**Kick-off: hospital delivery robot**

Hospitals that buy through our dealers lose nursing time fetching consumables from the store to the operating theatres. They want a self-driving, locked cabinet that brings the goods, opens only to identified staff and recharges itself. We expect to build 120 a year.

**Work**
- Carry 200 kg, spread over the floor of a cabinet of at least 170 litres.
- Up to 40 kg of that is small packs. Nobody should reach more than 300 mm into the cabinet for them.
- Drive at 1.2 m/s, climb 1:12 ramps fully laden, and cross 15 mm sills slowly.
- Stop from full speed within 0.8 m, laden, on a dry floor.
- Work seven hours between charges, a third of it driving, at half load on average.

**Surroundings**
- It parks in charging bays 500 mm wide, with 20 mm clear on each side. Length to 900 mm; height to 1,450 mm, so that staff see over it.
- At most 125 kg empty, for dealers' deliveries.
- Our existing dock meets two level contact strips at the rear, 16 mm apart and centred 100 mm above the floor, plus on top. It gives 29.4 V at 7 A and presses each strip with 20 N.
- Empty, it should stand a 150 N sideways push at 1.1 m. Either end should take a 1 kN knock at ankle height.
- It is wiped with disinfectant daily. A litre spilled in the cabinet on a level floor must not reach the electrics.
- It stays locked when power fails; a key must still open it.

**Making and selling**
- Dealers' technicians must change tyres and battery without lifting off the body.
- Works cost: €12,000. Tooling: €60,000 for the whole robot.
- We are a small robot maker with a sheet-metal and machining shop, and have two assemblers for this line.

## Design

### What 325 kg asks of two wheels

At the mass limit the laden robot weighs 125 + 200 = 325 kg. With 2% rolling resistance, a 1:12 ramp takes 325 × 9.81 × (0.083 + 0.02) = 328 N, or 14 N m at each of two 170 mm wheels.

The charging bay leaves 460 mm of width, so nothing can stand beside the cabinet. Drives, battery and switchgear go under a cargo floor at 288 mm. The cargo roof comes to 1,160 mm and the sloped touchscreen head to 1,293.

| Question | Choice | Alternative | Why it loses |
|---|---|---|---|
| Drives | Right-angle gearboxes, motors upright | Inline drives | The mounting faces are 264 mm apart. Two 131 mm motors leave 2 mm for both gearboxes |
| Grip | Rockers | Six wheels fixed to the base | At a ramp's foot the drive wheels hang 11 mm in the air |
| Grip | Rockers | Sprung drive wheels | At friction 0.35 the ramp needs 940 N on the springs. Of the empty robot's 1,207 N, ballast included, that leaves only 267 N on the casters, and a side push of 267 × 125/1,100 = 30 N at 1.1 m lifts those on one side |
| Large covers | Vacuum-formed ABS | Injection moulding | Eight moulds, one over a metre tall, would far exceed €60,000 |
| Cabinet | Stainless liner | Coated mild steel | Goods chip the coating, and disinfectant rusts the steel |

### Drives that fit between the wheels

Each wheel has a bought 250 W, 24 V servo motor on a 20:1 gearbox. It gives 0.8 × 20 × 0.9 = 14.4 N m continuously against the 14 needed, and 36 N m for starting; the gearbox is rated at 44. At 1.2 m/s the motor turns at 2,700 of its 3,000 rpm.

The gearbox's shaft only turns the wheel. The weight hangs on a hollow axle in two 6005 bearings, 18 mm apart. The wheel's middle lies 24 mm from the inner bearing, so about 530 N on the wheel puts 530 × 24/18 = 707 N on the outer one.

### Rockers that keep the wheels down

Each drive sits at the front of a milled carrier. This rocks on a 16 mm pin, 160 mm behind the axle, and has a caster at its rear. The body stands on the two pins and on two front casters. Trailing, the rear caster touches down 148 mm behind the pin, so the drive wheel takes 148/308 = 48% of the pin's load. That makes about a third of the robot's weight on the drive wheels, and it grows with the payload.

At a ramp's crest the rocker must turn 4.8° × 248/408 = 2.9°. A urethane-sleeved stop allows 3.0° there, and 3.6° the other way. In reverse the casters swing round and a crest asks for 3.1°; a caster then lifts by about 1 mm, but the drive wheels stay down.

The caster arm takes the blows at sills, estimated at 2 kN. At its rear screws it sees 2,000 × 142.5 N mm over 1,129 mm³, or 252 MPa. It is 12.7 mm S355 plate; the next stock size down, 9.53 mm, would see 448 MPa and yield.

### A floor that holds a load and a spill

Four risers carry a welded tube frame. The liner is shimmed into it, so neither needs close tolerances. Floor, door jamb and rear upstand are welded into a tub whose lowest edge is at 300 mm. It holds about 1.5 litres above floor and hatch. The hatch lies on a silicone seal under ten screws.

Two trays on bought slides come out by 400 mm and carry 20 kg each. Their rear ends then lie 262 mm behind the cabinet's face.

The door swings on two goose-neck arms, and a slotted stay stops it at 110°. A bought claw lock holds without power. A key cylinder on the back of the head pulls its release wire.

### Materials and processes at 120 a year

| Pieces | Material | Process, and what it asks |
|---|---|---|
| Chassis pans, cross members, cheeks | Mild steel, 3.04 and 9.53 mm | Laser, fold, weld; pivot holes reamed after welding |
| Deck, bumper bars | 6061, 7.94 mm | Laser; flat |
| Carriers, hinge blocks and arms | 6061 | Milled; cutter radii in inside corners |
| Caster arms | S355, 12.7 mm | Laser; flat, and one shape turned over serves both sides |
| Axles, rocker pins; risers | C45; free-cutting steel | Turned; axle and pin seats ground |
| Wheels | 6061 hub, TPU tyre | Turned; tyre moulded on, keyed by two grooves |
| Frame | Mild steel tube | Sawn, drilled, welded |
| Ballast bar | Mild steel, 90 × 50 mm | Sawn, drilled, tapped |
| Liner, jamb, trays | Stainless 304 | Laser, fold; liner and jamb TIG-welded |
| Eight large covers | ABS, 3 mm | Vacuum-formed, routed; 1.2° draft, wide radii |
| Side panels | ABS sheet | Routed; flat |
| Hood, posts, bezels | PA12 | Powder-printed; no tool |

The cost aim also decides that motors, gearboxes, casters, slides, lock and switchgear are bought.

### Power, stopping and leads

The battery holds 25.9 V × 30 Ah = 777 Wh, or 111 W over seven hours. The electronics' ratings add up to about 75 W, which leaves some 35 W for driving, brakes and converter losses.

A safety controller reads stop button, bumper edges, scanner and wheel speeds. At a stop it cuts the drives' torque and supply and drops the spring brakes, which give 1.5 × 20 = 30 N m a wheel. An aluminium bar behind each bumper fills the skirt's end and takes knocks to the chassis.

Leads rise behind the scanner and run up between liner and covers. Those to the motors hang in free bows, since the motors rock. The door's lead hangs in a 230 mm loop and ends in a plug.

### Building and servicing

The base is built first. Skirt, lid and waist follow, then frame, liner and head. Most upper covers are screwed on from inside the cabinet, so few screws show. Hatch, trays and door come next, and the back closes last.

For a tyre, the robot is jacked up; the skirt, one side plate and four wheel screws come off. The battery lifts out through the hatch.

### Check against the brief

| Target | Verdict |
|---|---|
| 200 kg on the floor | To be load-tested, above all at the floor's rear strip, the jamb beside the lock and the pan behind each rocker |
| 170 litres | Met: about 189, less some 5 for trays, slides and lock |
| Reach of 300 mm | Met: 262 |
| 1.2 m/s | Met: 2,700 of 3,000 rpm |
| 1:12 ramp, laden | To be tested: 14.4 N m against 14, and 3.0° of travel against 2.9 going forward. Rolling resistance of 3% would ask 15.3 N m, so the motors' heat on the longest ramp must be worked out. It needs friction of about 0.3, and 0.4 in reverse |
| 15 mm sills | To be tested, at 0.5 m/s |
| Stop in 0.8 m | To be tested; estimate 0.63 |
| Seven hours | To be tested; there is little in hand. Of the 35 W, driving takes 223 × 9.81 × 0.02 × 1.2/(3 × 0.9) = 19 and the brakes 6; converters that lose a tenth take 8 more, before any loss in the motors. A larger battery must be worked out |
| Bay width, length, height | Met: 457 × 797 × 1,293 mm over the bumpers, against 460 × 900 × 1,450; the formed skirt must keep within the 3 mm left in width |
| 125 kg empty | To be weighed; estimate 123, of which 12 are ballast against side pushes. Load sensors, safety scanner, new casters and any larger battery must share the 2 kg left |
| Dock | Met for the strips: 16 mm apart, centred at 100, plus on top, with 10 A fuses for the 7 A. The rear bumper stands out 5 mm further, so the reach of the dock's contacts must be checked |
| 150 N side push | Missed. Without ballast the empty robot, at 111 kg, would go over at 111 × 9.81 × 141/1,100 = 140 N, the price of the narrow base. A 12 kg steel bar, screwed to the floor of the front pan, brings it to 123 kg, for 140 × 123/111 = 155 N with the casters trailing; driving takes about 1 W more of the battery's small reserve for it. A turn can leave a caster standing inward, which shortens the tipping lever from about 141 to 134 mm and leaves 155 × 134/141 = 147 N. So casters that swivel in less room must stand further out, and a push test must prove them in that position |
| 1 kN knock | To be tested |
| One litre spilled | To be tested: the tub holds 1.5 on a level floor, if the hatch's seal is tight |
| Disinfectant | To be tested on ABS and acrylic |
| Identified staff; locked without power; key | Met: fingerprint reader, claw lock, key cylinder |
| Tyre and battery service | Met: the 148 × 120 mm battery passes a 280 × 253 mm gap |
| Cost and tooling | Not costed. Formed covers, bought drives and flat laser-cut plates serve them, but parts and tools must be priced before release |
| Two assemblers | To be timed: with some 220 working days a year, they have 2 × 220/120 = 3.7 days' work for each robot |

Three more weak spots remain. Heavy goods must lie near the middle, since a load at the rear lightens the front casters. Load sensors under the cabinet's four risers must find the goods' weight and centre, and bar driving before the robot can tip back on a ramp; their threshold has to be worked out. The scanner is not a certified safety type. It also doesn't see backward, so reversing is held to 0.2 m/s. A certified safety scanner must take its place; it will be bigger and dearer, so its room under the front shell and its share of the €12,000 have to be worked out.

I have not yet put the wider-set casters, the load sensors and the new scanner into the model that follows. All three hold up its release, since without them the robot could fall on someone or run into them.

design.py (build123d, millimetres) builds the pieces and their assembly, and ends with product, the parts list, where each made piece names the folder of its shop programs. Its other words: bodies: what moves as one, the first standing still; joins: how the copies of a body hold; joints: a tree, each at 0 in the pose drawn; stops: copies that meet at the end of a range; loops: pins that close a linkage; couples: gears, screws, belts and cables; followers: pushed along until they touch; rolls: how it runs on the floor; cables: drawn only; order: each copy with the way it comes from, and how far; show: about six seconds of the product at work; along: threaded on before the wire is fixed; carries: the load of its use; yearly: how many are made in a year; spec: the ratings, loads, sizes and flows of such a product; drives: what moves each axis; tools: tool points with their payload. Part 1 of 5:

FILE: design.py
import functools
import math

from build123d import *

# x runs across the robot, +x being its left; the door faces -y; the drive axle lies over the origin.

# ---------------------------------------------------------------- covers
WALL = 3  # formed ABS
SEAM = 1  # gap between two covers
DRAFT = 1.2  # in hollow tools
FLOOR_BLEND = 5  # round the floor of each recess

BASE_HALF, BASE_END, BASE_R = 220, 390, 116
SKIRT_Z, SKIRT_EDGE = 30, 8
SEAM_Z, SEAM_NOSE_Z, SEAM_LEVEL_Y = 140, 116, 40  # the base's seam is level at the back and dips to the nose
LID_Z, LID_NOSE_Z, LID_LEVEL_Y, LID_CROWN, LID_EDGE = 184, 154, -170, 1250, 27
LIDAR_Y, LIDAR_HOLE, MOUND_Z, MOUND_SLOPE = -280, 68, 181, 27

BODY_HALF, BODY_REAR, BODY_R = 215, 372, 70
FACE_Y, SHELL_Y, COLLAR_Y, HEAD_REAR, PANEL_REAR = -326, -145, -89, -72, 283
COLLAR_Z, COLLAR_EDGE = 269, 24
PANEL_Z0, PANEL_Z1, ROOF_Z, ROOF_EDGE = 284, 1078, 1160, 48
HAIR = 0.3  # the closed joint between roof and rear cover, which are formed apart
NOTCH_Y, NOTCH_W, NOTCH_H = 93, 92, 10  # finger notch under each side panel

FACE_EDGE = 18  # radius round the flat that the door covers
HEAD_CROWN = 8
# Front shell: y, underside, top, radius of the upper corners, radius of the lower corners.
SHELL_ROWS = [(-340, 256, 1090, 68, 54), (-300, 242, 1153, 62, 50), (-260, 232, 1210, 57, 45), (-220, 226, 1260, 57, 41),
              (-200, 224, 1280, 58, 39), (-180, 222, 1289, 58, 38), (-160, 221, 1292, 58, 37), (-130, 220, 1293, 58, 36)]
CHIN_Y, CHIN_Z, CHIN_R, CHIN_LEAN, CHIN_SPREAD, CHIN_BLEND = -274, 217, 40, 30, 44, 10

SCREEN_Y, SCREEN_Z, SCREEN_LEAN = -253, 1199, 37  # middle of the window; lean from upright
SCREEN_W, SCREEN_H = 226, 138
DISH_W, DISH_H, DISH_SLOPE, DISH_EDGE = 240, 150, 45, 8
READER_X, READER_V, READER_SINK = 176, -54, 11  # fingerprint scoop, measured from the screen
SCOOP_W, SCOOP_H, READER_W, READER_H, READER_UP = 26, 44, 19, 24, 6
CAMERA_Z, CAMERA_Y, HOOD_W, HOOD_H = 1106, -331, 144, 28
LENSES = [(-26, 10), (-12, 6), (-1, 10), (24, 10)]  # the depth camera's eyes: x, diameter
GRILLE_Y, GRILLE_Z, GRILLE_D, GRILLE_PITCH, GRILLE_HOLE = -262, 761, 76, 8.5, 4

DOOR_HALF, DOOR_Z0, DOOR_Z1, DOOR_R = 203, 262, 1079, 62
DOOR_BACK, DOOR_FRONT, DOOR_CROWN, DOOR_EDGE = -330, -375, 1700, 28
FACE_HALF, FACE_Z0, FACE_Z1, FACE_R, FACE_LAP = 155, 338, 1039, 36, 8
RING_Z, RING_D, RING_BORE = 720, 76, 54
DISPLAY_X, DISPLAY_Z, DISPLAY_W, DISPLAY_H = 80, 977, 82, 60

WAIST_KNEE, WAIST_HIP, WAIST_FOOT, WAIST_IN = 272, 212, 163, 16
SLOT_Z, SLOT_FLAT, SLOT_EDGE, NECK_BLEND = 220, 188, 12, 4
NECK_Y, NECK_FLAT, NECK_SWEEP, NECK_R = -134, 52, 30, 40  # the neck's blunt V behind the lidar
POCKET_YS, POCKET_Z, POCKET_W, POCKET_H, POCKET_X, POCKET_SLOPE, POCKET_EDGE = (-116, 186), 247, 32, 19, 201, 50, 5
STRIP_Y0, STRIP_Y1, STRIP_Z, STRIP_H = 78, 330, 193, 22

SONAR_SIDE_YS, SONAR_SIDE_Z, SONAR_END_Z, SONAR_PITCH = (-183, 170), 107, 94, 23
BUMPER_Z, BUMPER_H, BUMPER_T, BUMPER_Y = 60, 23, 10, 236

SONAR_W, SONAR_H, SONAR_EYE, SONAR_REAR_X = 46, 22, 13, 74
KEY_Y, KEY_Z, KEY_D = 241, 103, 16
LID_SCREW, INNER_LID_SCREW, LID_SCREW_HOLE = (160, -130), (45, -153), 9
KEY_HOLE, BUTTON_HOLE, SWITCH_HOLE, LEAD_HOLE = KEY_D + 0.2, 22.3, 22.5, 6  # panel holes

# ---------------------------------------------------------------- chassis
THICK, DECK_T, PLATE, BEND_R, TRAY_T, THIN, SHEET = 9.53, 7.94, 3.04, 3.2, 1.9, 1.52, 1.21  # stock thicknesses
PAN_Z = SKIRT_Z + WALL
PAN_TOP = PAN_Z + PLATE
PAN_HALF, PAN_END, PAN_LIP, DECK_END, DECK_NOSE_HALF = 200, 222, 168, 368, 180
DECK_Z = 128  # the casters' height
DECK_TOP, WALL_TOP = DECK_Z + DECK_T, DECK_Z - 10
CROSS_YS, CROSS_HALF, CROSS_LIP, CROSS_HOLE_Y, CROSS_SCREW_XS = (-186, -95, 183), 130, 33, 20, (25, 80)
CASTER_X, CASTER_Y, CASTER_ROOM = 125, 278, 83  # as far out as they can swivel inside the bumper bars
CASTER_D, CASTER_W, CASTER_TRAIL, CASTER_PLATE, CASTER_HOLES, CASTER_T = 100, 32, 30, (85, 100), (60, 80), 3
WHEEL_BAY_Y, MOTOR_BAY_Y, DECK_BAY_X, DECK_TAIL_HALF = 88, 48, 147, 74
SIDE_PLATE_END, SIDE_PLATE_Z, SIDE_SCREW_YS, SIDE_SCREW_ZS = 148, 42, (106, 136), (54, 106)  # a plate outside each drive wheel joins the two pans
BAR_Z, BAR_GLUE, BAR_PLAY, BAR_TAIL, SPINE_HALF, BUMPER_LEAD_Z = 54, 0.1, 1, 12, 50, 66  # the bars behind the bumpers
LEDGE_T, LEDGE_ROOT, LEDGE_TIP, LEDGE_L, LEDGE_BOLT_Y, LEDGE_BOLT_GRID = 6.35, 70, 36, 64, 38, (48, 30)
LEDGE_Z = BAR_Z + DECK_T
SKIRT_TAB_HALF, SKIRT_OPEN_END, SKIRT_BAY_X = 160, 344, 197
RISER_D, RISER_X = 22.2, 118
BALLAST, BALLAST_Y, BALLAST_SCREW_X, BALLAST_THREAD = (330, 50, 90), -124, 110, 16  # it passes between the lips of front pan and cross member

# ---------------------------------------------------------------- drive module, along its axle
WHEEL_D, RIM_D, WHEEL_X0, WHEEL_X1, DISH_D, WEB_T = 170, 156, 151, 191, 140, 8
WHEEL_HOLES, WHEEL_HOLE_D, WHEEL_HOLE_R, RIM_GROOVE, RIM_GROOVE_ZS = 6, 25, 50, (5, 2), (6, 29)
AXLE_Z = WHEEL_D / 2
CARRIER_X0, CARRIER_X1, CARRIER_HALF, CARRIER_R, CARRIER_WEB, CUTTER_R = 132, 171, 32, 5, 16, 10
BEARING_BORE, BEARING_OD, BEARING_W, BEARING_GAP, SHOULDER_D = 25, 47, 12, 6, 41  # ball bearing 6005
BEARING_X0 = CARRIER_X1 - 2 * BEARING_W - BEARING_GAP
AXLE_X0, STUB_D, STUB_X1, COLLAR_D, AXLE_RELIEF = 135.5, 14, 167, 30, 20
AXLE_FLANGE_D, AXLE_FLANGE_T, SPIGOT_D, SPIGOT_L, WHEEL_SCREW_R = 58, 8, 30, 4, 22
HUB_X0 = WHEEL_X1 - WEB_T
CLIP_T, CLIP_GROOVE_D, CLIP_GROOVE_W = 1.2, 23.9, 1.3  # circlip DIN 471
KEY_W, KEY_L, KEY_X, KEY_SUNK, KEYWAY_TOP = 5, 25, 152, 3, 9.3  # key DIN 6885 in the gearbox's shaft
FLANGE, FLANGE_HOLES, FLANGE_T, PILOT_D, PILOT_H = 60, 49.5, 10, 50, 3  # 60 mm servo flange, holes on a 70 circle
REDUCER_L = 125  # bevel stage, two planetary stages and output bearings of a size 60 gearbox
MOTOR_X, MOTOR_Z, MOTOR_FLANGE_T, MOTOR_L, BRAKE_L, ENCODER_L = CARRIER_X0 - REDUCER_L + FLANGE / 2, 141, 7, 75, 34, 22
RATIO, MOTOR_NM, GEAR_EFFICIENCY, PEAK_NM, TOP_SPEED = 20, 0.8, 0.9, 36, 1200  # 250 W at 3000 rpm, 2.5 times the torque at 27.5 A; mm/s

# ---------------------------------------------------------------- rockers
# Each carrier rocks on a pivot between its drive wheel and a rear caster. The body stands on the pivots and the front casters, so the pivots lie
# well behind the load. The drive wheels bear a third of the weight, and stay on the floor over a change of slope of 5 degrees.
ROCKER_Y, ROCKER_Z, ROCKER_END, ROCKER_SEAT_Y = 160, AXLE_Z, 175, 104
PIVOT_D, PIVOT_HOLE, BUSH_D, BUSH_L, END_PLAY = 16, 25, 18, 12, 0.1  # the pins, their holes in the pan's wall, and the bushes
PIVOT_SCREW, PIVOT_BORE, PIVOT_RECESS = (10, 70), 10.5, (17, 10)  # through each pin into the cheek, its head sunk
STOP_Y, STOP_BORE, STOP_D, STOP_HOLE, STOP_RAISE = 112, 15.5, 20, 25.5, 0.25  # its hole lies high: the wheel drops further than it rises
ROCK = [round(math.degrees((j * (STOP_HOLE - STOP_D) / 2 + STOP_RAISE) / (ROCKER_Y - STOP_Y)), 2) for j in (-1, 1)]
CHEEK_X, SHOULDER_X = CARRIER_X0 - 1 - END_PLAY, CARRIER_X1 + 1 + END_PLAY
CASTER_ARM_W, CASTER_ARM_SCREWS, CASTER_ARM_THREAD = 60, (20, 52), 18
CASTER_ARM_T, CASTER_ARM_R, CASTER_ARM_NECK_R = 12.7, 5, 10  # stock plate; its neck takes the caster's blows at thresholds

# ---------------------------------------------------------------- equipment in the base
BATTERY_Y, BATTERY, BATTERY_SOCKET = 117, (148, 120, 190), (90, 30, 20)
BATTERY_Z = PAN_TOP + TRAY_T
BATTERY_TOP = BATTERY_Z + BATTERY[2]
STRAP_Z, STRAP_W = BATTERY_TOP + 2.8, 30  # over a pad of 4 mm foam
BAY_X, DRIVER_Y, DRIVER, EAR = 112, 14, (126, 70, 32), 11  # beside the motors, under the hatch
CONVERTERS = {12: (-28, (46, 58, 22)), 5: (25, (46, 40, 22)), 24: (69, (46, 40, 22))}  # volts: y, size
RESISTOR_AT, RESISTOR = (115, 140), (50, 22, 16)  # on the deck, which cools it
LIDAR_Z, LIDAR_BODY, LIDAR_H, LIDAR_HOLES = 142, (50, 50, 32), 70, 40  # below the lid
LIDAR_HAT, LIDAR_FOOT, LIDAR_FOOT_SPAN, LIDAR_WINDOW, LIDAR_PLUG_ROOM = 32, 52, 30, (76, 60), 22  # it goes up through the deck
SPACER_H, POWER_TRAY_Y, POWER_TRAY, POWER_TRAY_SCREW_X = 25, 279, (324, 122), 48  # clear of the rockers' arms
POWER_TRAY_TOP = DECK_TOP + SPACER_H + TRAY_T
BOARD_T, STANDOFF_H = 1.6, 8
POWER_BOARD_X, POWER_BOARD, IO_BOARD_AT, IO_BOARD, BOARD_MARGIN = -106, (100, 104), (86, -160), (120, 100), 5
DIN_X, DIN_L, DIN_H = 51, 210, 7.5  # rail EN 60715, 35 x 7.5
FUSE, SMALL_FUSE, CONTACTOR, CONTROLLER, END_STOP = (27, 80, 62), (17.5, 80, 62), (36, 84, 62), (45, 90, 100), (8, 48, 30)
CHARGE_FUSE_X, FUSE_X, SERVICE_FUSE_X, CONTACTOR_XS, CONTROLLER_X = -36, -13, 10, (37, 74), 115
END_STOP_XS = (CHARGE_FUSE_X - (SMALL_FUSE[0] + END_STOP[0]) / 2, CONTROLLER_X + (CONTROLLER[0] + END_STOP[0]) / 2)
MAIN_SWITCH_X, BRAKE_SWITCH_X, MAIN_SWITCH_Z = -70, -125, 243
CHARGE_Z, CHARGE_WINDOW, CONTACT, CONTACT_PITCH, CONTACT_HOLES = 100, (76, 36), (60, 10), 16, 44
LID_FOOT, LID_POST_Z = (45, 350), 160
STRIP_BOARD, STRIP_BOARD_Y, STRIP_BOARD_X, STRIP_HOLES = (200, 18), 188, 186, 186

# ---------------------------------------------------------------- frame and cabinet
BAY_HALF, BAY_FRONT, BAY_REAR, FLOOR_Z, CEILING_Z, LINER_LIP = 186, -320.5, 344, 288, 1060, 20  # 190 litres
LINER_X, LINER_TOP, LINER_R = BAY_HALF + SHEET, CEILING_Z + SHEET, 1.6
TUBE, TUBE_WALL, JOIST_H, PILLAR, PILLAR_WALL, NUT_HEAD = 25.4, 3, 38.1, 15.875, 1.5, 1
SHIM, FLOAT_HOLE = 3, {4: 6.5, 5: 8}  # the liner has this room in the frame, and its screws float in wide holes
FRAME_Z, JOIST_Z, FRAME_HALF, PILLAR_TOP = FLOOR_Z - TUBE, FLOOR_Z - JOIST_H, LINER_X + SHIM + NUT_HEAD + PILLAR, 1065
SILL_YS, PILLAR_YS, PILLAR_NUT_ZS = (-135, 290), (-50, 250), (420, 980)
JOIST_ACCESS, RIVET_NUT_HOLE = 15, 7
JOIST_YS = [y + CROSS_HOLE_Y for y in CROSS_YS[1:]]  # drives and battery pass between them
HATCH_HALF, HATCH_YS, HATCH_LAP, HATCH_SCREW_X, HATCH_SCREW_YS, FINGER_Y, FINGER_HOLE = 158, (-103, 338), 18, 60, (-40, 120, 280), -35, 25
FLOOR_TOP, HATCH_SEAL = FLOOR_Z + PLATE, 2
HATCH_Z = FLOOR_TOP + HATCH_SEAL - 0.3  # on its silicone seal
WAIST_SCREW_Z, TAB_W, TAB_END = 240, 22, 7
JAMB_T, JAMB_HALF, JAMB_ZS, OPEN_HALF, OPEN_ZS, OPEN_R = 2.28, LINER_X, (272, 1072), 160, (300, 1045), 20
BOSS_D, BOSS_PILOT, BOSS_ZS, SHELL_BOSS_OFF, PANEL_BOSS_YS, ROOF_BOSSES = 22.2, 5, (335, 988), 26, (-10, 210), (130, (0, 200))
PANEL_BOSS_L, SHELL_BOSS_L, ROOF_BOSS_L, BOSS_DEPTH = BODY_HALF - WALL - LINER_X, 24, ROOF_Z - WALL - LINER_TOP, 12
REAR_SCREWS, BACK_RIVET_X, BACK_RIVET_ZS = (120, (340, 1020)), 175, (330, 560, 790, 1020)
TRAY_ZS, TRAY_YS, TRAY_RIM, TRAY_DEPTH, TRAY_OUT = (590, 850), (-318, 336), 158, 60, 400
SLIDE_X, SLIDE_T, SLIDE_H, SLIDE_L, SLIDE_Y, SLIDE_SCREWS = 160, 12.7, 35, 550, 57, (-240, 0, 240)  # ball slide 35 x 12.7
TRAY_HALF, SLIDE_DROP = SLIDE_X - SLIDE_T, TRAY_DEPTH / 2
RUNNER_HALF, RUNNER_TOE, RUNNER_RIVET_Z, RUNNER_RIVET_YS = 19, 38, 31, (-262, -140, 0, 140, 262)  # clear of the pillars, and even, so that one piece serves both walls
BUFFER_X, BUFFER_D, BUFFER_H = 100, 20, 11.5  # on the door; they keep the trays in on the way

# ---------------------------------------------------------------- door: its inside
PIVOT, HINGE_ZS, DOOR_SWING = (-199, -309), (400, 940), 110
ARM_H, ARM_W, ARM_R, ARM_LEAN, ARM_EYE, ARM_TOE, ARM_FOOT_T, ARM_SCREW_X, ARM_SCREW_DZ = 30, 10, 41, 95, 7, -141, 9, -150, 8
BLOCK_T, BLOCK_YS, BLOCK_H, BLOCK_THROAT, BLOCK_SCREW_YS, BLOCK_SCREW_DZ, PIN_D, BUSH_SEAT = 18, (-316, -243), 60, -260, (-292, -255), 23, 6, 8
HINGE_POST_Y, HINGE_POST_D = -240, 24
LOCK_Z, LOCK_YS, LOCK_T, LOCK_LIFT, STRIKER_X, STRIKER_H, STRIKER_WIRE, STRIKER_SPAN = 650, (-319, -259), 26, 5, 171, 32, 4, 12
CLAW_Y, CLAW_T, CLAW_ARM, CLAW_TAIL, CLAW_SWING, PAWL_W, PAWL_CATCH = -301, 5, 12, 30, 50, 8, 3  # the pawl bears 12/30 of the door's pull
PIN_PLAY, PIN_HEAD, PIN_CLIP, PIN_TIP = 0.03, (10, 2), (4, 9, 0.7), 2.5  # the hinge pins slip in; clip DIN 6799: groove, outside, thickness
OVERTRAVEL, LOCK_SET = 2, 1.5  # the lock is set in slots, 1.5 each way
DOOR_PAN_T, DOOR_BLOCK_ZS, DOOR_SCREW_X = 4.76, (345, 610, 1000), 174
DOOR_SOCKET, SOCKET_D, SOCKET_DEEP, COUPLING_D, PLUG_ELBOW = (-140, DOOR_BACK, 985), 16, 14, 12, (21, 28)  # M12 connector of the door's lead
GASKET_HALF, GASKET_ZS, GASKET_W, GASKET_T, GASKET_LIP = 192, (280, 1066), 7, 4.3, 0.5  # a lip seal: about 10 N/m as the door bends it
STAY_X, STAY_YS, STAY_Z, STAY_W, STAY_PIN_D, STAY_PLAY = -40, (-311, -280), 1034, 22, 10, 0.3  # its pins on the door and in the cabinet
STAY_SLEEVES, STAY_WASHER, STAY_BRACKET_W, STAY_SCREW_Z = (4, 12), 1.6, 60, 1012
RING_BOARD_D, RING_BOARD_Y, RING_HOLE_R = 88, -358, 17
LCD, LCD_HOLES, LCD_BACK = (104, 72, 8), (96, 64), -355

# ---------------------------------------------------------------- head: its inside
HEAD_TRAY_Z, HEAD_TRAY_HALF, HEAD_TRAY_YS, CAMERA_BACK, CAMERA = CEILING_Z + STANDOFF_H, 172, (-286, -86), -303, (102, 20)
HEAD_TRAY_TOP = HEAD_TRAY_Z + TRAY_T
MONITOR, MONITOR_SEAL, SEAL_T, VESA = (250, 164, 16), 3, 4, 75  # VESA 75 mount
RAIL_X, RAIL, RAIL_SCREW_SPAN, SCREEN_PLUG, SCREEN_PLUG_WINDOW = 137, (18, 120), 96, (85, -20), (36, 26)  # the screen hangs on two rails in the shell
COMPUTER_AT, COMPUTER, VISION_AT, VISION = (-86, -166), (130, 120, 45), (-112, -258), (84, 50, 24)
ROUTER_Y, ROUTER = 100, (110, 80, 28)
STOP_Z, BUTTON_X, VENT_X, VENT_Z, VENT_D, FAN_HOLES = 1218, 55, 120, 1212, 52, 50
SPEAKER, SPEAKER_HOLES = (80, 80, 20), 68

# ---------------------------------------------------------------- wiring
DECK_RUN, SPINE_Z, NECK_RUN_Y = 143, 240, -108  # cables lie at these heights over deck and drives, and rise in the neck
LANES = [(72, 238, 203, -155), (62, 246, 194, -155), (20, 254, 194, -149), (165, 236, 203, -147), (140, 236, 194, -143.5)]  # x below, z, then x and y beside the liner
UPPER_LANES = [(191, -138), (198, -138), (204, -140)]  # x and y of the leads that join them higher up, behind the shell's bosses
CLAMP, CLAMP_Y, CLAMP_ZS, GROMMET_HOLE = (26, 22, 16), -147, (450, 710, 910), 20  # cable clamps; the leads' plugs pass the grommets' holes
POWER_PLUGS = {"supply": (26, -42), "charger": (22, 40), "12 V converter": (4, -42), "5 V converter": (-16, -42), "24 V converter": (-33, -42), "control": (-44, 14)}
PEG_D, PEG_BACK, PEG_SPANS = 3, 3, {"supply": 12.3, "charger": 16}  # locating pegs of the Mega-Fit sockets
IO_PLUGS = {"supply": (52, 30), "sonar bus": (53, 12), "left strip": (53, -4), "lock": (53, -26), "computer": (-52, 30), "serial": (-53, 10), "right strip": (-53, -8), "screen": (-52, -28),
            "fan": (-34, 43), "router": (-17, 42), "power button": (2, 43), "control": (22, 43), "door": (-30, -43), "right speaker": (-8, -43), "left speaker": (8, -43), "reader": (28, -43)}
RING_PLUG, STRIP_PLUG = (0, 16), (-80, 0)


# ================================================================ helpers
X, Y, Z = Vector(1, 0, 0), Vector(0, 1, 0), Vector(0, 0, 1)
SIDES = (1, -1)
UP = (Align.CENTER, Align.CENTER, Align.MIN)
DOWN = (Align.CENTER, Align.CENTER, Align.MAX)
CLEAR, PILOT = {3: 3.4, 4: 4.5, 5: 5.5, 6: 6.6, 8: 9}, {2.9: 2.3, 4.2: 3.3}  # clearance holes; pilot holes for tapping screws
CLINCH_HOLE, STANDOFF_HOLE, RIVET_HOLE = {4: 5.4, 5: 6.4, 6: 8.7}, {3: 4.2, 4: 7.1}, 4.1


def tan(degrees):
    return math.tan(math.radians(degrees))


def sin(degrees):
    return math.sin(math.radians(degrees))


def cos(degrees):
    return math.cos(math.radians(degrees))


def slab(x0, x1, y0, y1, z0, z1):
    return Solid.make_box(abs(x1 - x0), abs(y1 - y0), abs(z1 - z0), Plane((min(x0, x1), min(y0, y1), min(z0, z1))))


def on(point, up=Z, x=None):
    """The place at a point with a piece's z along `up`."""
    return Plane(point, x_dir=x, z_dir=up).location


def each(points, up=Z):
    return [on(p, up) for p in points]


def inward(points):
    """Places on both side walls, looking toward the robot's middle."""
    return [on(p, -X if p[0] > 0 else X) for p in points]


def outward(points):
    return [on(p, X if p[0] > 0 else -X) for p in points]


def mirrored(points):
    return [(s * x, y, z) for s in SIDES for x, y, z in points]


def grid(x, y, dx, dy, z=0):
    return [(x + i * dx / 2, y + j * dy / 2, z) for i in SIDES for j in SIDES]


def pair(x, y, dx, z=0):
    return [(x + i * dx / 2, y, z) for i in SIDES]


def level(points, z):
    return [(x, y, z) for x, y, _ in points]


def across(points, y):
    return [(x, y, z) for x, _, z in points]


def sideways(points, x):
    return [(math.copysign(x, p[0]), p[1], p[2]) for p in points]


def holes(d, reach, way, points):
    """Drills the piece in hand, `reach` to each side of the points."""
    with Locations(*each(points, way)):
        Cylinder(d / 2, 2 * reach, mode=Mode.SUBTRACT)


def perforation(d, pitch):
    """Points of a round field of staggered holes."""
    reach = int(d / pitch)
    field = [(i * pitch * cos(30), (j + i % 2 / 2) * pitch) for i in range(-reach, reach + 1) for j in range(-reach, reach + 1)]
    return [p for p in field if math.hypot(*p) <= d / 2]


def window_across(half, z0, z1, radius, y, x=0):
    """A rounded rectangle that faces the front."""
    with BuildSketch(Plane.XZ.offset(-y)) as window:
        with Locations((x, (z0 + z1) / 2)):
            RectangleRounded(2 * half, z1 - z0, radius)
    return window.sketch


def bent(points, thickness, radius, plane):
    """The section of a folded sheet about its middle line."""
    line = [Vector(*p) for p in points]
    normals = [Z.cross(b - a).normalized() for a, b in zip(line, line[1:])]
    mitres = [normals[0], *((a + b) / (1 + a.dot(b)) for a, b in zip(normals, normals[1:])), normals[-1]]
    with BuildSketch(plane) as section:
        with BuildLine():
            Polyline(*[p - m * thickness / 2 for p, m in zip(line, mitres)], *[p + m * thickness / 2 for p, m in zip(line, mitres)][::-1], close=True)
        make_face()
        for k in range(1, len(line) - 1):
            turn = math.copysign(1, normals[k - 1].cross(normals[k]).Z)
            for way, r in ((turn, radius), (-turn, radius + thickness)):
                fillet(section.vertices().sort_by_distance(line[k] + mitres[k] * way * thickness / 2)[0], r)
    return section.sketch


def hat(half, toe, foot_z, top_z, thickness, radius, plane):
    """The section of a hat-shaped bracket: half its inner width, and the undersides of feet and top."""
    side = [(toe, foot_z + thickness / 2), (half + thickness / 2, foot_z + thickness / 2), (half + thickness / 2, top_z + thickness / 2)]
    return bent(side + [(-u, v) for u, v in side[::-1]], thickness, radius, plane)


def turned(profile):
    """A round piece about z from its half section, as (diameter, z) corners."""
    with BuildPart() as piece:
        with BuildSketch(Plane.XZ):
            with BuildLine():
                Polyline(*[(d / 2, z) for d, z in profile], close=True)
            make_face()
        revolve(axis=Axis.Z)
    return piece.part


def sleeve(bore, outside, length):
    return turned([(bore, 0), (outside, 0), (outside, length), (bore, length)])


# ================================================================ where things lie
SCREEN = Plane((0, SCREEN_Y, SCREEN_Z), x_dir=X, z_dir=(0, -cos(SCREEN_LEAN), sin(SCREEN_LEAN)))
READER = Plane(SCREEN.from_local_coords((READER_X, READER_V, -READER_SINK)), x_dir=X, z_dir=SCREEN.z_dir)
MONITOR_BACK = SCREEN.offset(-WALL - MONITOR_SEAL - MONITOR[2])


def on_skirt(way, along, z):
    """The plane of the skirt's outside on the wall that faces `way`."""
    reach = (BASE_HALF if way.X else BASE_END) - (SEAM_Z - z) * tan(DRAFT)
    point = way * reach + (Y if way.X else X) * along + Z * z
    return Plane(point, x_dir=Z.cross(way), z_dir=way * cos(DRAFT) - Z * sin(DRAFT))


def on_sides(places):
    """The same places on the left and, turned half round, on the right."""
    return [Rot(Z=turn) * p for turn in (0, 180) for p in places]


def on_axle(x, up=X):
    return on((x, 0, AXLE_Z), up, Z)


SONARS = [on_skirt(-Y, 0, SONAR_END_Z), *(on_skirt(X * s, y, SONAR_SIDE_Z) for s in SIDES for y in SONAR_SIDE_YS), *(on_skirt(Y, s * SONAR_REAR_X, SONAR_SIDE_Z) for s in SIDES)]
KEY_SWITCH, CHARGER = on_skirt(X, KEY_Y, KEY_Z), on_skirt(Y, 0, CHARGE_Z)
BUMPER_LEADS = [on_skirt(way, 0, BUMPER_LEAD_Z) for way in (-Y, Y)]
CONTACT_SCREWS = grid(0, 0, CONTACT_HOLES, CONTACT_PITCH, 1 + PLATE)
WAIST_SLOPE = (WAIST_IN - (PANEL_Z0 - WAIST_KNEE) * tan(DRAFT)) / (WAIST_KNEE - WAIST_HIP)
MAIN_SWITCH, BRAKE_SWITCH = (Plane((x, BODY_REAR - WAIST_IN + (MAIN_SWITCH_Z - WAIST_HIP) * WAIST_SLOPE, MAIN_SWITCH_Z), x_dir=-X, z_dir=(0, 1, -WAIST_SLOPE)) for x in (MAIN_SWITCH_X, BRAKE_SWITCH_X))

CASTERS = grid(0, 0, 2 * CASTER_X, 2 * CASTER_Y, DECK_Z)
CASTER_BOLTS = [p for x, y, _ in CASTERS for p in grid(x, y, *CASTER_HOLES, DECK_Z + (CASTER_ARM_T if y > 0 else DECK_T))]
CASTER_ARM_BOLTS = mirrored(grid((CARRIER_X0 + CARRIER_X1) / 2, (ROCKER_SEAT_Y + ROCKER_END) / 2, *CASTER_ARM_SCREWS, DECK_Z + CASTER_ARM_T))
ROCKER_PINS = mirrored([(CHEEK_X, y, ROCKER_Z) for y in (ROCKER_Y, STOP_Y)])  # pivot and stop
SIDE_SCREWS = mirrored([(PAN_HALF + PLATE, j * y, z) for j in SIDES for y in SIDE_SCREW_YS for z in SIDE_SCREW_ZS])
LEDGES = [Pos(0, CROSS_YS[2] + PLATE, LEDGE_Z), Pos(0, CROSS_YS[0], LEDGE_Z) * Rot(Z=180)]  # rear and front
LEDGE_THREADS = grid(0, LEDGE_BOLT_Y, *LEDGE_BOLT_GRID)
BAR_BOLTS = [tuple((ledge * Pos(p)).position - Z * DECK_T) for ledge in LEDGES for p in LEDGE_THREADS]
SKIRT_SCREWS = mirrored([(183, y, SKIRT_Z) for y in (200, -150)])
LIP_SCREWS = mirrored([(180, y, DECK_TOP) for y in (-110, -205)])
BALLAST_SCREWS = pair(0, BALLAST_Y, 2 * BALLAST_SCREW_X, PAN_Z)
CROSS_SCREWS = [(s * x, y + CROSS_HOLE_Y, DECK_TOP) for y in CROSS_YS for s in SIDES for x in CROSS_SCREW_XS]
RISERS = [p for y in JOIST_YS for p in pair(0, y, 2 * RISER_X, DECK_TOP)]
STRAP_SCREWS = pair(0, BATTERY_Y, BATTERY[0] + 34, DECK_TOP + TRAY_T)
BAY_SCREWS = grid(BAY_X, DRIVER_Y, DRIVER[1] - 20, DRIVER[0] + EAR, DECK_TOP + 3) + [p for y, size in CONVERTERS.values() for p in pair(-BAY_X, y, size[0] + EAR, DECK_TOP + 3)]
RESISTOR_SCREWS = [(RESISTOR_AT[0], RESISTOR_AT[1] + j * (RESISTOR[0] + EAR) / 2, DECK_TOP + 3) for j in SIDES]
LIDAR_FEET = grid(0, LIDAR_Y, 2 * LIDAR_FOOT, LIDAR_FOOT_SPAN, DECK_Z - TRAY_T)
LIDAR_SCREWS = pair(0, LIDAR_Y, LIDAR_HOLES, LIDAR_Z - TRAY_T)
POWER_TRAY_SCREWS = grid(0, POWER_TRAY_Y, 2 * POWER_TRAY_SCREW_X, POWER_TRAY[1] - 16, POWER_TRAY_TOP)
POWER_STANDOFFS = grid(POWER_BOARD_X, POWER_TRAY_Y, POWER_BOARD[0] - 2 * BOARD_MARGIN, POWER_BOARD[1] - 2 * BOARD_MARGIN, POWER_TRAY_TOP - TRAY_T)
DIN_SCREWS = pair(DIN_X, POWER_TRAY_Y, DIN_L - 16, POWER_TRAY_TOP + 1)
LID_SCREWS = mirrored([(*LID_SCREW, LID_POST_Z)]) + mirrored([(*INNER_LID_SCREW, LID_POST_Z)])
LID_FOOT_SCREWS = mirrored([(*LID_FOOT, DECK_TOP + 4)])
WAIST_SCREWS = mirrored([(POCKET_X, y, WAIST_SCREW_Z) for y in POCKET_YS])
STRIP_SCREWS = mirrored([(STRIP_BOARD_X - BOARD_T, STRIP_BOARD_Y + j * STRIP_HOLES / 2, STRIP_Z) for j in SIDES])

PILLAR_NUTS = mirrored([(BAY_HALF, y, z) for y in PILLAR_YS for z in PILLAR_NUT_ZS])
HATCH_SCREWS = mirrored([(x, y, HATCH_Z + PLATE) for x, y in ((HATCH_SCREW_X, HATCH_YS[0] + HATCH_LAP / 2), *((HATCH_HALF - HATCH_LAP / 2, y) for y in HATCH_SCREW_YS), (HATCH_SCREW_X, HATCH_YS[1] - HATCH_LAP / 2))])
SHELL_BOSSES, COLLAR_BOSSES = (mirrored([(BAY_HALF, SHELL_Y + j * SHELL_BOSS_OFF, z) for z in BOSS_ZS]) for j in (-1, 1))
PANEL_BOSSES = mirrored([(BAY_HALF, y, z) for y in PANEL_BOSS_YS for z in BOSS_ZS])
ROOF_SCREWS = mirrored([(ROOF_BOSSES[0], y, CEILING_Z) for y in ROOF_BOSSES[1]])
SLIDES = [(s * SLIDE_X, SLIDE_Y, z - SLIDE_DROP) for z in TRAY_ZS for s in SIDES]
SLIDE_BOLTS = [(x, y + dy, z) for x, y, z in SLIDES for dy in SLIDE_SCREWS]
RUNNER_RIVETS = mirrored([(BAY_HALF - THIN, SLIDE_Y + dy, z - SLIDE_DROP + j * RUNNER_RIVET_Z) for z in TRAY_ZS for dy in RUNNER_RIVET_YS for j in SIDES])
BUFFERS = mirrored([(BUFFER_X, DOOR_BACK, z - SLIDE_DROP) for z in TRAY_ZS])
BACK_RIVETS = mirrored([(BACK_RIVET_X, BAY_REAR + SHEET, z) for z in BACK_RIVET_ZS])
REAR_COVER_SCREWS = mirrored([(REAR_SCREWS[0], BODY_REAR, z) for z in REAR_SCREWS[1]])
SPEAKER_SCREWS = mirrored([(BAY_HALF, y, z) for y, z, _ in grid(GRILLE_Y, GRILLE_Z, SPEAKER_HOLES, SPEAKER_HOLES)])
GRILLE = [(GRILLE_Y + u, GRILLE_Z + v) for u, v in perforation(GRILLE_D, GRILLE_PITCH)]
VENTS = [(s * VENT_X + u, HEAD_REAR, VENT_Z + v) for s in SIDES for u, v in perforation(VENT_D, GRILLE_PITCH - 2)]
FAN_SCREWS = [(x, HEAD_REAR, z) for x, z, _ in grid(-VENT_X, VENT_Z, FAN_HOLES, FAN_HOLES)]
HEAD_CONTROLS = STOP_BUTTON, POWER_BUTTON, RELEASE_KEY = [(x, HEAD_REAR, STOP_Z) for x in (0, BUTTON_X, -BUTTON_X)]

HINGES = [(*PIVOT, z) for z in HINGE_ZS]
BLOCK_SCREWS = [(-BAY_HALF, y, z + j * BLOCK_SCREW_DZ) for z in HINGE_ZS for y in BLOCK_SCREW_YS for j in SIDES]
ARM_SCREWS = [(ARM_SCREW_X, DOOR_BACK + ARM_FOOT_T, z + j * ARM_SCREW_DZ) for z in HINGE_ZS for j in SIDES]
STAY_EYE, STAY_PIN = ((STAY_X, y, STAY_Z) for y in STAY_YS)
STAY_PLATE_Z = STAY_Z + STAY_SLEEVES[1]
STAY_SCREWS = [(x, DOOR_BACK + PLATE, STAY_SCREW_Z) for x, _, _ in pair(STAY_X, 0, STAY_BRACKET_W - 24)]
LOCK_SCREWS = [(LINER_X, y, LOCK_Z + dz) for y, dz in ((-310, -22), (-267, -22), (-267, 28))]
CLAW_PIN = (STRIKER_X, CLAW_Y, LOCK_Z + CLAW_ARM)
STRIKER_SCREWS = [(STRIKER_X, DOOR_BACK + 2, LOCK_Z + j * 10) for j in SIDES]
DOOR_SCREWS = mirrored([(DOOR_SCREW_X, DOOR_BACK, z) for z in DOOR_BLOCK_ZS])
LCD_SCREWS = [(x, LCD_BACK - 3, z) for x, z, _ in grid(DISPLAY_X, DISPLAY_Z, *LCD_HOLES)]
RING_SCREWS = [(RING_HOLE_R * s, RING_BOARD_Y + BOARD_T, RING_Z) for s in SIDES]
GROMMETS = [(-BAY_HALF, -280, DOOR_SOCKET[2] + 30), (BAY_HALF, -208, LOCK_Z + 10)]

CLAMPS = [on((s * LINER_X, CLAMP_Y, z), X * s, Y) for s in SIDES for z in CLAMP_ZS]

HEAD_SCREWS = grid(0, sum(HEAD_TRAY_YS) / 2, 2 * HEAD_TRAY_HALF - 16, HEAD_TRAY_YS[1] - HEAD_TRAY_YS[0] - 30, HEAD_TRAY_TOP)
IO_STANDOFFS = grid(*IO_BOARD_AT, IO_BOARD[0] - 2 * BOARD_MARGIN, IO_BOARD[1] - 2 * BOARD_MARGIN, HEAD_TRAY_Z)
COMPUTER_SCREWS = grid(*COMPUTER_AT, VESA, VESA, HEAD_TRAY_Z) + pair(*VISION_AT, VISION[0] - 20, HEAD_TRAY_Z)
MONITOR_SCREWS, RAIL_SCREWS = ([tuple(MONITOR_BACK.from_local_coords(p)) for p in grid(0, 0, *spans, -PLATE)] for spans in ((VESA, VESA), (2 * RAIL_X, RAIL_SCREW_SPAN)))
RAIL_INSERTS = [tuple(Vector(p) + SCREEN.z_dir * PLATE) for p in RAIL_SCREWS]
CAMERA_SCREWS = [(x, CAMERA_BACK + TRAY_T, CAMERA_Z) for x in (22.5, -22.5)]
ROUTER_SCREWS = pair(0, ROUTER_Y, ROUTER[0] - 20, CEILING_Z)


# ================================================================ outer bodies; inset = WALL gives the room inside
def bow(level_y, level_z, nose_y, nose_z, inset=0.0):
    """Side outline, down to the floor, of a top that is level at the back and curves down to the nose."""
    drop = level_z - nose_z
    radius = ((level_y - nose_y) ** 2 + drop**2) / (2 * drop)
    reach = level_y + BASE_END + 20
    tip = (level_y - reach, level_z - radius + math.sqrt((radius - inset) ** 2 - reach**2))
    with BuildSketch(Plane.YZ) as side:
        with BuildLine():
            TangentArc((level_y, level_z - inset), tip, tangent=(-1, 0))
            Polyline(tip, (tip[0], 0), (BASE_END + 20, 0), (BASE_END + 20, level_z - inset), (level_y, level_z - inset))
        make_face()
    return side.sketch


def below_seam(gap):
    return Solid.extrude(Pos(-300, 0, 0) * bow(SEAM_LEVEL_Y, SEAM_Z, -BASE_END, SEAM_NOSE_Z, gap).face(), (600, 0, 0))


@functools.cache
def skirt_body(inset=0):
    top = SEAM_Z + 20
    grow = 20 * tan(DRAFT) - inset
    with BuildPart() as body:
        with BuildSketch(Plane.XY.offset(top)):
            RectangleRounded(2 * (BASE_HALF + grow), 2 * (BASE_END + grow), BASE_R + grow)
        extrude(amount=SKIRT_Z + inset - top, taper=DRAFT)
        fillet(body.edges().group_by(Axis.Z)[0], SKIRT_EDGE - inset)
    return body.part


@functools.cache
def lid_body(inset=0):
    foot = 60
    grow = (SEAM_Z - 10 - foot) * tan(DRAFT) - inset
    crown_axis = Axis((0, 0, LID_Z - LID_CROWN), (0, 1, 0))
    with BuildPart() as body:
        with BuildSketch(Plane.XY.offset(foot)):
            RectangleRounded(2 * (BASE_HALF + grow), 2 * (BASE_END + grow), BASE_R + grow)
        extrude(amount=LID_Z, taper=DRAFT)
        revolve(bow(LID_LEVEL_Y, LID_Z, -BASE_END, LID_NOSE_Z, inset).rotate(crown_axis, -15), crown_axis, 30, mode=Mode.INTERSECT)
        fillet([e for e in body.edges() if e.bounding_box().min.Z > foot + 30 and on_wall(e, inset)], LID_EDGE - inset)
        rim, foot_r = LIDAR_HOLE / 2 - 6, 84  # mound round the lidar
        top = MOUND_Z + 6 * tan(MOUND_SLOPE) - inset * math.hypot(1, tan(MOUND_SLOPE))
        height = (foot_r - rim) * tan(MOUND_SLOPE)
        with Locations((0, LIDAR_Y, top - height / 2)):
            Cone(foot_r, rim, height)
    return body.part


def on_wall(edge, inset):
    """Whether an edge of the base lies on its upright wall."""
    p = edge @ 0.5
    out = math.hypot(max(abs(p.X) - BASE_HALF + BASE_R, 0), max(abs(p.Y) - BASE_END + BASE_R, 0))
    return out > BASE_R - inset - 2


def between(rows, at):
    """The row at `at`, on curves that pass through the given rows and never overshoot them."""
    rates = [[(v - u) / (b[0] - a[0]) for u, v in zip(a, b)] for a, b in zip(rows, rows[1:])]
    slopes = [rates[0], *([2 * p * q / (p + q) if p * q > 0 else 0 for p, q in zip(a, b)] for a, b in zip(rates, rates[1:])), rates[-1]]
    k = max(0, min(sum(r[0] <= at for r in rows) - 1, len(rows) - 2))
    h = rows[k + 1][0] - rows[k][0]
    t = (at - rows[k][0]) / h
    return [(1 + 2 * t) * (1 - t) ** 2 * a + t * (1 - t) ** 2 * h * p + t * t * (3 - 2 * t) * b + t * t * (t - 1) * h * q
            for a, b, p, q in zip(rows[k], rows[k + 1], slopes[k], slopes[k + 1])]


def shell_half(y):
    return BODY_HALF - (SHELL_Y - y) * tan(DRAFT)


def shell_section(y, inset):
    """The front shell across at y: upright sides, a crowned top and round corners."""
    _, z0, z1, r1, r0 = between(SHELL_ROWS, y)
    ahead, behind = between(SHELL_ROWS, y - 1), between(SHELL_ROWS, y + 1)
    low, high = (inset * math.hypot(1, (behind[k] - ahead[k]) / 2) for k in (1, 2))
    half, z0, z1 = shell_half(y) - inset, z0 + low, z1 - high
    with BuildSketch(Plane.XZ.offset(-y)) as section:
        with BuildLine():
            Polyline((-half, z1 - HEAD_CROWN), (-half, z0), (half, z0), (half, z1 - HEAD_CROWN))
            ThreePointArc((half, z1 - HEAD_CROWN), (0, z1), (-half, z1 - HEAD_CROWN))
        make_face()
        fillet(section.vertices().group_by(Axis.Y)[-1], r1 - inset)
        fillet(section.vertices().group_by(Axis.Y)[0], r0 - inset)
    return section.sketch.face()


def dish(plane, width, height, radius, grow):
    """A recess with sloping walls whose floor lies on the plane."""
    wider = grow * tan((90 - DISH_SLOPE) / 2)
    with BuildPart() as recess:
        with BuildSketch(plane.offset(-grow)):
            RectangleRounded(width + 2 * wider, height + 2 * wider, radius + wider)
        extrude(amount=24, taper=-DISH_SLOPE)
        fillet(recess.faces().sort_by(Axis(plane.origin, plane.z_dir))[0].edges(), FLOOR_BLEND + grow)
    return recess.part

@functools.cache
def shell_body(inset=0):
    ys = [SHELL_ROWS[0][0] + k * 10 for k in range(22)]
    with BuildPart() as body:
        loft([shell_section(y, inset) for y in ys])
        split(bisect_by=Plane.XZ.offset(-FACE_Y - inset), keep=Keep.BOTTOM)
        fillet(body.faces().sort_by(Axis.Y)[0].edges(), FACE_EDGE - inset)
        for recess in (dish(SCREEN, DISH_W, DISH_H, 6, inset), dish(READER, SCOOP_W, SCOOP_H, 8, inset)):
            add(recess, mode=Mode.SUBTRACT)
            fillet(body.edges(Select.NEW), DISH_EDGE - inset)
        add(chin(inset))
        fillet([e for e in body.edges(Select.NEW) if e.bounding_box().min.Y < CHIN_Y], CHIN_BLEND + inset)
    return body.part


def chin(inset):
    """The prow under the body, over the lidar."""
    r = CHIN_R - inset * tan(45 - CHIN_LEAN / 2)
    s, c = sin(CHIN_SPREAD), cos(CHIN_SPREAD)
    run = (SHELL_ROWS[-1][0] - 4 - CHIN_Y + r * s) / c
    with BuildPart() as prow:
        with BuildSketch(Plane((0, CHIN_Y, CHIN_Z), x_dir=X, z_dir=(0, sin(DRAFT), cos(DRAFT))).offset(inset)):
            with BuildLine():
                a, b = (r * c, -r * s), (r * c + run * s, run * c - r * s)
                ThreePointArc((-a[0], a[1]), (0, -r), a)
                Polyline(a, b, (-b[0], b[1]), (-a[0], a[1]))
            make_face()
        extrude(amount=54, taper=-CHIN_LEAN)
        fillet(prow.faces().sort_by(Axis.Z)[0].edges(), 8 - inset)
        add(slab(-195, 195, FACE_Y + inset, 0, 0, 400), mode=Mode.INTERSECT)
    return prow.part


@functools.cache
def collar_body(inset=0):
    with BuildPart() as body:
        extrude(shell_section(SHELL_Y, inset), amount=HEAD_REAR - SHELL_Y - inset, dir=Y, taper=DRAFT)
        fillet(body.faces().sort_by(Axis.Y)[-1].edges(), COLLAR_EDGE - inset)
    return body.part


def box_plan(inset, front):
    with BuildSketch() as plan:
        with Locations((0, front)):
            Rectangle(2 * (BODY_HALF - inset), BODY_REAR - inset - front, align=(Align.CENTER, Align.MIN))
        fillet(plan.vertices().group_by(Axis.Y)[-1], BODY_R - inset)
    return plan.sketch


@functools.cache
def roof_body(inset=0):
    with BuildPart() as body:
        extrude(box_plan(inset, COLLAR_Y - 30).moved(Pos(Z=PANEL_Z1)), amount=ROOF_Z - PANEL_Z1 - inset, taper=DRAFT)
        fillet(body.faces().sort_by(Axis.Z)[-1].edges().sort_by(Axis.Y)[1:], ROOF_EDGE - inset)
    return body.part


@functools.cache
def rear_body(inset=0):
    with BuildPart() as body:
        with BuildSketch(Plane.XY.offset(PANEL_Z0 - 20)) as plan:
            half, depth = BODY_HALF - inset, BODY_REAR - PANEL_REAR - inset
            tip = half - depth * tan(DRAFT)
            Polygon((-half, PANEL_REAR), (half, PANEL_REAR), (tip, PANEL_REAR + depth), (-tip, PANEL_REAR + depth), align=None)
            fillet(plan.vertices().group_by(Axis.Y)[-1], BODY_R - inset)
        extrude(amount=PANEL_Z1 - PANEL_Z0 + 40)
    return body.part


def door_outline(inset, y):
    return window_across(DOOR_HALF - inset, DOOR_Z0 + inset, DOOR_Z1 - inset, DOOR_R - inset, y)


@functools.cache
def door_body(inset=0):
    with BuildPart() as body:
        extrude(door_outline(inset, DOOR_BACK), amount=60, taper=DRAFT)
        add(door_drum(inset), mode=Mode.INTERSECT)
        fillet(body.faces().sort_by(Axis.Y)[0].edges(), DOOR_EDGE - inset)
    return body.part


def door_drum(inset):
    """All that lies behind the door's crowned front, inset from it."""
    return Solid.make_cylinder(DOOR_CROWN - inset, 1200, Plane((0, DOOR_FRONT + DOOR_CROWN, 0)))


def waist_half(z):
    """The waist's half width: it leans in from the knee to the hip, with draft above and below."""
    if z <= WAIST_HIP:
        return BODY_HALF - WAIST_IN - (WAIST_HIP - z) * tan(DRAFT)
    return BODY_HALF - (PANEL_Z0 - z) * tan(DRAFT)


@functools.cache
def waist_body(inset=0):
    front, foot, top, x0 = SHELL_Y - 30, WAIST_FOOT - 10, PANEL_Z0 + 20, BODY_HALF - BODY_R
    corners = [(waist_half(z) - inset, z + inset * tan(8) * (z in (WAIST_HIP, WAIST_KNEE))) for z in (foot, WAIST_HIP, WAIST_KNEE, top)]
    with BuildPart() as body:
        with BuildSketch(Plane.XZ.offset(BODY_R - BODY_REAR)) as side:  # half the section, about the corner's axis
            with BuildLine() as wall:
                Polyline(*corners)
                fillet(wall.vertices().sort_by(Axis.Y)[1], 80 + inset)
                fillet(wall.vertices().sort_by(Axis.Y)[-2], 50 - inset)
                Polyline(corners[-1], (x0, top), (x0, foot), corners[0])
            make_face()
        corner = Axis((x0, BODY_REAR - BODY_R, 0), (0, 0, 1))
        revolve(side.sketch, corner, 90)
        extrude(side.sketch, amount=BODY_REAR - BODY_R - front, dir=(0, -1, 0))
        extrude(side.sketch.rotate(corner, 90), amount=x0, dir=(-1, 0, 0))
        add(slab(0, x0, front, BODY_REAR - BODY_R, foot, top))
        for y in POCKET_YS:
            add(screw_pocket(y, inset), mode=Mode.SUBTRACT)
            fillet(body.edges(Select.NEW), POCKET_EDGE - min(inset, WALL))
        mirror(about=Plane.YZ)
        add(lidar_slot(inset), mode=Mode.SUBTRACT)
    return body.part


def neck_plan(inset):
    """All that lies behind the neck's V, seen from above at the waist's foot."""
    front, knee = NECK_Y + inset, NECK_FLAT - inset * tan(NECK_SWEEP / 2)
    side = waist_half(WAIST_FOOT) + 0.3 - inset
    shoulder = front + (side - knee) * tan(NECK_SWEEP)
    with BuildSketch() as plan:
        Polygon((knee, front), (side, shoulder), (side + 80, 420), (-side - 80, 420), (-side, shoulder), (-knee, front), align=None)
        fillet([v for v in plan.vertices() if v.Y < 0], NECK_R - inset)
    return plan.sketch


def lidar_slot(grow):
    """The room ahead of the neck, through which the lidar looks back past the body."""
    roof, flat = SLOT_Z + grow, SLOT_FLAT - grow * tan(20)
    with BuildPart() as slot:
        with BuildSketch(Plane.XZ) as section:
            Polygon((-240, 100), (240, 100), (240, roof + (240 - flat) * tan(40)), (flat, roof), (-flat, roof), (-240, roof + (240 - flat) * tan(40)), align=None)
            fillet(section.vertices().group_by(Axis.Y)[1], SLOT_EDGE - grow)
        extrude(amount=200)
        extrude(neck_plan(grow + 20 * tan(DRAFT)).moved(Pos(Z=WAIST_FOOT - 20)), amount=140, taper=-DRAFT, mode=Mode.SUBTRACT)
        fillet([e for e in slot.edges(Select.NEW) if e.bounding_box().min.Z > SLOT_Z - 1], NECK_BLEND + grow)
    return slot.part


def screw_pocket(y, grow):
    wider = grow * tan(POCKET_SLOPE / 2)
    with BuildPart() as pocket:
        with BuildSketch(Plane.YZ.offset(POCKET_X - grow)):
            with Locations((y, POCKET_Z - POCKET_H / 2)):
                RectangleRounded(POCKET_W + 2 * wider, POCKET_H + 2 * wider, 4 + wider)
        extrude(amount=18, taper=POCKET_SLOPE - 90)
        fillet(pocket.faces().sort_by(Axis.X)[0].edges(), FLOOR_BLEND + grow)
    return pocket.part


# ================================================================ covers
def skirt_opening():
    """The floor of the skirt is cut away, but for a rim with tabs for its screws."""
    with BuildSketch(Plane.XY.offset(SKIRT_Z)) as opening:
        RectangleRounded(2 * SKIRT_TAB_HALF, 2 * SKIRT_OPEN_END, 20)
        RectangleRounded(2 * SKIRT_BAY_X, 2 * WHEEL_BAY_Y, 12)
        with Locations(*[p[:2] for p in CASTERS]):
            Circle(CASTER_ROOM)
    return opening.sketch


def sonar_window(plane):
    with BuildSketch(plane) as window:
        SlotOverall(SONAR_W, SONAR_H)
    return window.sketch


def charge_window():
    with BuildSketch(CHARGER) as window:
        RectangleRounded(*CHARGE_WINDOW, 6)
    return window.sketch


def make_skirt():
    with BuildPart() as skirt:
        add(skirt_body())
        add(skirt_body(WALL), mode=Mode.SUBTRACT)
        add(below_seam(SEAM / 2), mode=Mode.INTERSECT)
        extrude(skirt_opening(), amount=WALL + 2, both=True, mode=Mode.SUBTRACT)
        for window in (*map(sonar_window, SONARS), charge_window()):
            extrude(window, amount=WALL + 1, both=True, mode=Mode.SUBTRACT)
        holes(KEY_HOLE, WALL + 1, KEY_SWITCH.z_dir, [KEY_SWITCH.origin])
        for lead in BUMPER_LEADS:
            holes(LEAD_HOLE, WALL + 1, lead.z_dir, [lead.origin])
        holes(CLEAR[4], WALL + 1, Z, SKIRT_SCREWS)
    return skirt.part


def lid_opening():
    """The waist stands in this opening, a seam's width clear of it."""
    clear = SEAM + 0.2
    with BuildSketch() as opening:
        add(box_plan(BODY_HALF - waist_half(WAIST_FOOT) - clear, NECK_Y - 20))
        add(neck_plan(-clear), mode=Mode.INTERSECT)
    return opening.sketch


def make_lid():
    with BuildPart() as lid:
        add(lid_body())
        add(lid_body(WALL), mode=Mode.SUBTRACT)
        add(below_seam(-SEAM / 2), mode=Mode.SUBTRACT)
        extrude(lid_opening(), amount=LID_Z + 10, mode=Mode.SUBTRACT)
        holes(LIDAR_HOLE, 20, Z, [(0, LIDAR_Y, MOUND_Z)])
        holes(LID_SCREW_HOLE, 30, Z, LID_SCREWS)
    return lid.part


def strip_window(grow=0.0):
    with BuildSketch(Plane.YZ.offset(BODY_HALF)) as window:
        with Locations(((STRIP_Y0 + STRIP_Y1) / 2, STRIP_Z)):
            RectangleRounded(STRIP_Y1 - STRIP_Y0 + 2 * grow, STRIP_H + 2 * grow, 9 + grow)
    return window.sketch


def make_waist():
    with BuildPart() as waist:
        add(waist_body())
        add(waist_body(WALL), mode=Mode.SUBTRACT)
        add(slab(-300, 300, SHELL_Y + SEAM, 400, WAIST_FOOT, PANEL_Z0 - SEAM), mode=Mode.INTERSECT)
        add(slab(-300, 300, SHELL_Y, COLLAR_Y, COLLAR_Z - SEAM, 300), mode=Mode.SUBTRACT)  # step for the collar
        extrude(strip_window(), amount=450, dir=-X, mode=Mode.SUBTRACT)
        holes(CLEAR[4], WALL + 1, X, WAIST_SCREWS)
        holes(SWITCH_HOLE, WALL + 1, MAIN_SWITCH.z_dir, [MAIN_SWITCH.origin, BRAKE_SWITCH.origin])  # main switch and brake release
    return waist.part


def doorway(y, notch_x, grow=0.0):
    """The cabinet's opening, with a notch for each hinge arm and for the striker"""
    with BuildSketch(Plane.XZ.offset(-y)) as opening:
        with Locations((0, sum(OPEN_ZS) / 2)):
            RectangleRounded(2 * (OPEN_HALF + grow), OPEN_ZS[1] - OPEN_ZS[0] + 2 * grow, OPEN_R + grow)
        with Locations(*[(notch_x + 20, z) for z in HINGE_ZS]):
            RectangleRounded(40, ARM_H + 8, 3.5)
        with Locations((STRIKER_X - 9, LOCK_Z)):
            RectangleRounded(40, STRIKER_H + 8, 3.5)
    return opening.sketch


def shell_doorway():
    return doorway(FACE_Y, arm_notch_x() - 3, 1)


def screen_window():
    with BuildSketch(SCREEN) as window:
        RectangleRounded(SCREEN_W, SCREEN_H, 3.5)
    return window.sketch


def reader_window():
    with BuildSketch(READER) as window:
        with Locations((0, READER_UP)):
            RectangleRounded(READER_W, READER_H, 3.5)
    return window.sketch


def hood_outline(inset, y):
    return window_across(HOOD_W / 2 - inset, CAMERA_Z - HOOD_H / 2 + inset, CAMERA_Z + HOOD_H / 2 - inset, 9 - inset, y)


def make_front_shell():
    with BuildPart() as shell:
        add(shell_body())
        add(shell_body(WALL), mode=Mode.SUBTRACT)
        split(bisect_by=Plane.XZ.offset(-SHELL_Y + HAIR), keep=Keep.TOP)
        for window in (shell_doorway(), screen_window(), reader_window()):
            extrude(window, amount=WALL + 0.5, both=True, mode=Mode.SUBTRACT)
        extrude(hood_outline(0, CAMERA_Y), amount=25, dir=Y, mode=Mode.SUBTRACT)
        holes(GRILLE_HOLE, 6, X, mirrored([(shell_half(y), y, z) for y, z in GRILLE]))
    return shell.part


def collar_opening():
    """The cargo box butts into this opening in the collar's back."""
    half, top = BODY_HALF + 0.5, ROOF_Z + 0.5
    with BuildSketch(Plane.XZ.offset(-COLLAR_Y + SEAM / 2)) as opening:
        tip = half - (ROOF_Z - PANEL_Z1) * tan(DRAFT)
        Polygon((-half, 200), (half, 200), (half, PANEL_Z1), (tip, top), (-tip, top), (-half, PANEL_Z1), align=None)
        fillet(opening.vertices().group_by(Axis.Y)[-1], ROOF_EDGE + 0.5)
    return opening.sketch


def make_collar():
    with BuildPart() as collar:
        add(collar_body())
        add(collar_body(WALL), mode=Mode.SUBTRACT)
        split(bisect_by=Plane.XY.offset(COLLAR_Z), keep=Keep.TOP)
        extrude(collar_opening(), amount=30, dir=Y, mode=Mode.SUBTRACT)
        holes(BUTTON_HOLE, WALL + 1, Y, HEAD_CONTROLS)
        holes(GRILLE_HOLE, WALL + 1, Y, VENTS)
        holes(CLEAR[4], WALL + 1, Y, FAN_SCREWS)
    return collar.part


def make_button_plate():
    """Bonded inside the collar, where a hand strikes the stop button"""
    with BuildPart() as plate:
        extrude(window_across(VENT_X - 35, ROOF_Z + 4, STOP_Z + 42, 8, HEAD_REAR - WALL), amount=WALL)
        holes(BUTTON_HOLE, 3 * WALL, Y, HEAD_CONTROLS)
    return plate.part


def make_roof():
    with BuildPart() as roof:
        add(roof_body())
        add(roof_body(WALL), mode=Mode.SUBTRACT)
        add(slab(-300, 300, COLLAR_Y + SEAM / 2, 400, PANEL_Z1 + HAIR / 2, 1200), mode=Mode.INTERSECT)
    return roof.part


def make_rear_cover():
    with BuildPart() as cover:
        add(rear_body())
        add(rear_body(WALL), mode=Mode.SUBTRACT)
        add(slab(-300, 300, PANEL_REAR + SEAM / 2, 400, PANEL_Z0 + SEAM / 2, PANEL_Z1 - HAIR / 2), mode=Mode.INTERSECT)
        holes(CLEAR[4], WALL + 1, Y, REAR_COVER_SCREWS)
    return cover.part


def make_side_panel():
    foot, y0, y1 = PANEL_Z0 + 1.5 * SEAM, COLLAR_Y + SEAM / 2, PANEL_REAR - SEAM / 2
    with BuildPart() as panel:
        with BuildSketch(Plane.YZ) as outline:
            with Locations((y0, foot)):
                Rectangle(y1 - y0, PANEL_Z1 - SEAM - foot, align=(Align.MIN, Align.MIN))
            fillet(outline.vertices().group_by(Axis.Y)[0].sort_by(Axis.X)[0], 8)
            with Locations((NOTCH_Y, foot)):
                RectangleRounded(NOTCH_W, 2 * NOTCH_H, 7, mode=Mode.SUBTRACT)
        extrude(amount=WALL / 2, both=True)
    return panel.part


def make_door_frame():
    with BuildPart() as frame:
        add(door_body())
        add(door_body(WALL), mode=Mode.SUBTRACT)
        extrude(face_outline(0), amount=60, mode=Mode.SUBTRACT)
    return frame.part


def face_outline(lap):
    return window_across(FACE_HALF + lap, FACE_Z0 - lap, FACE_Z1 + lap, FACE_R + lap, DOOR_BACK)
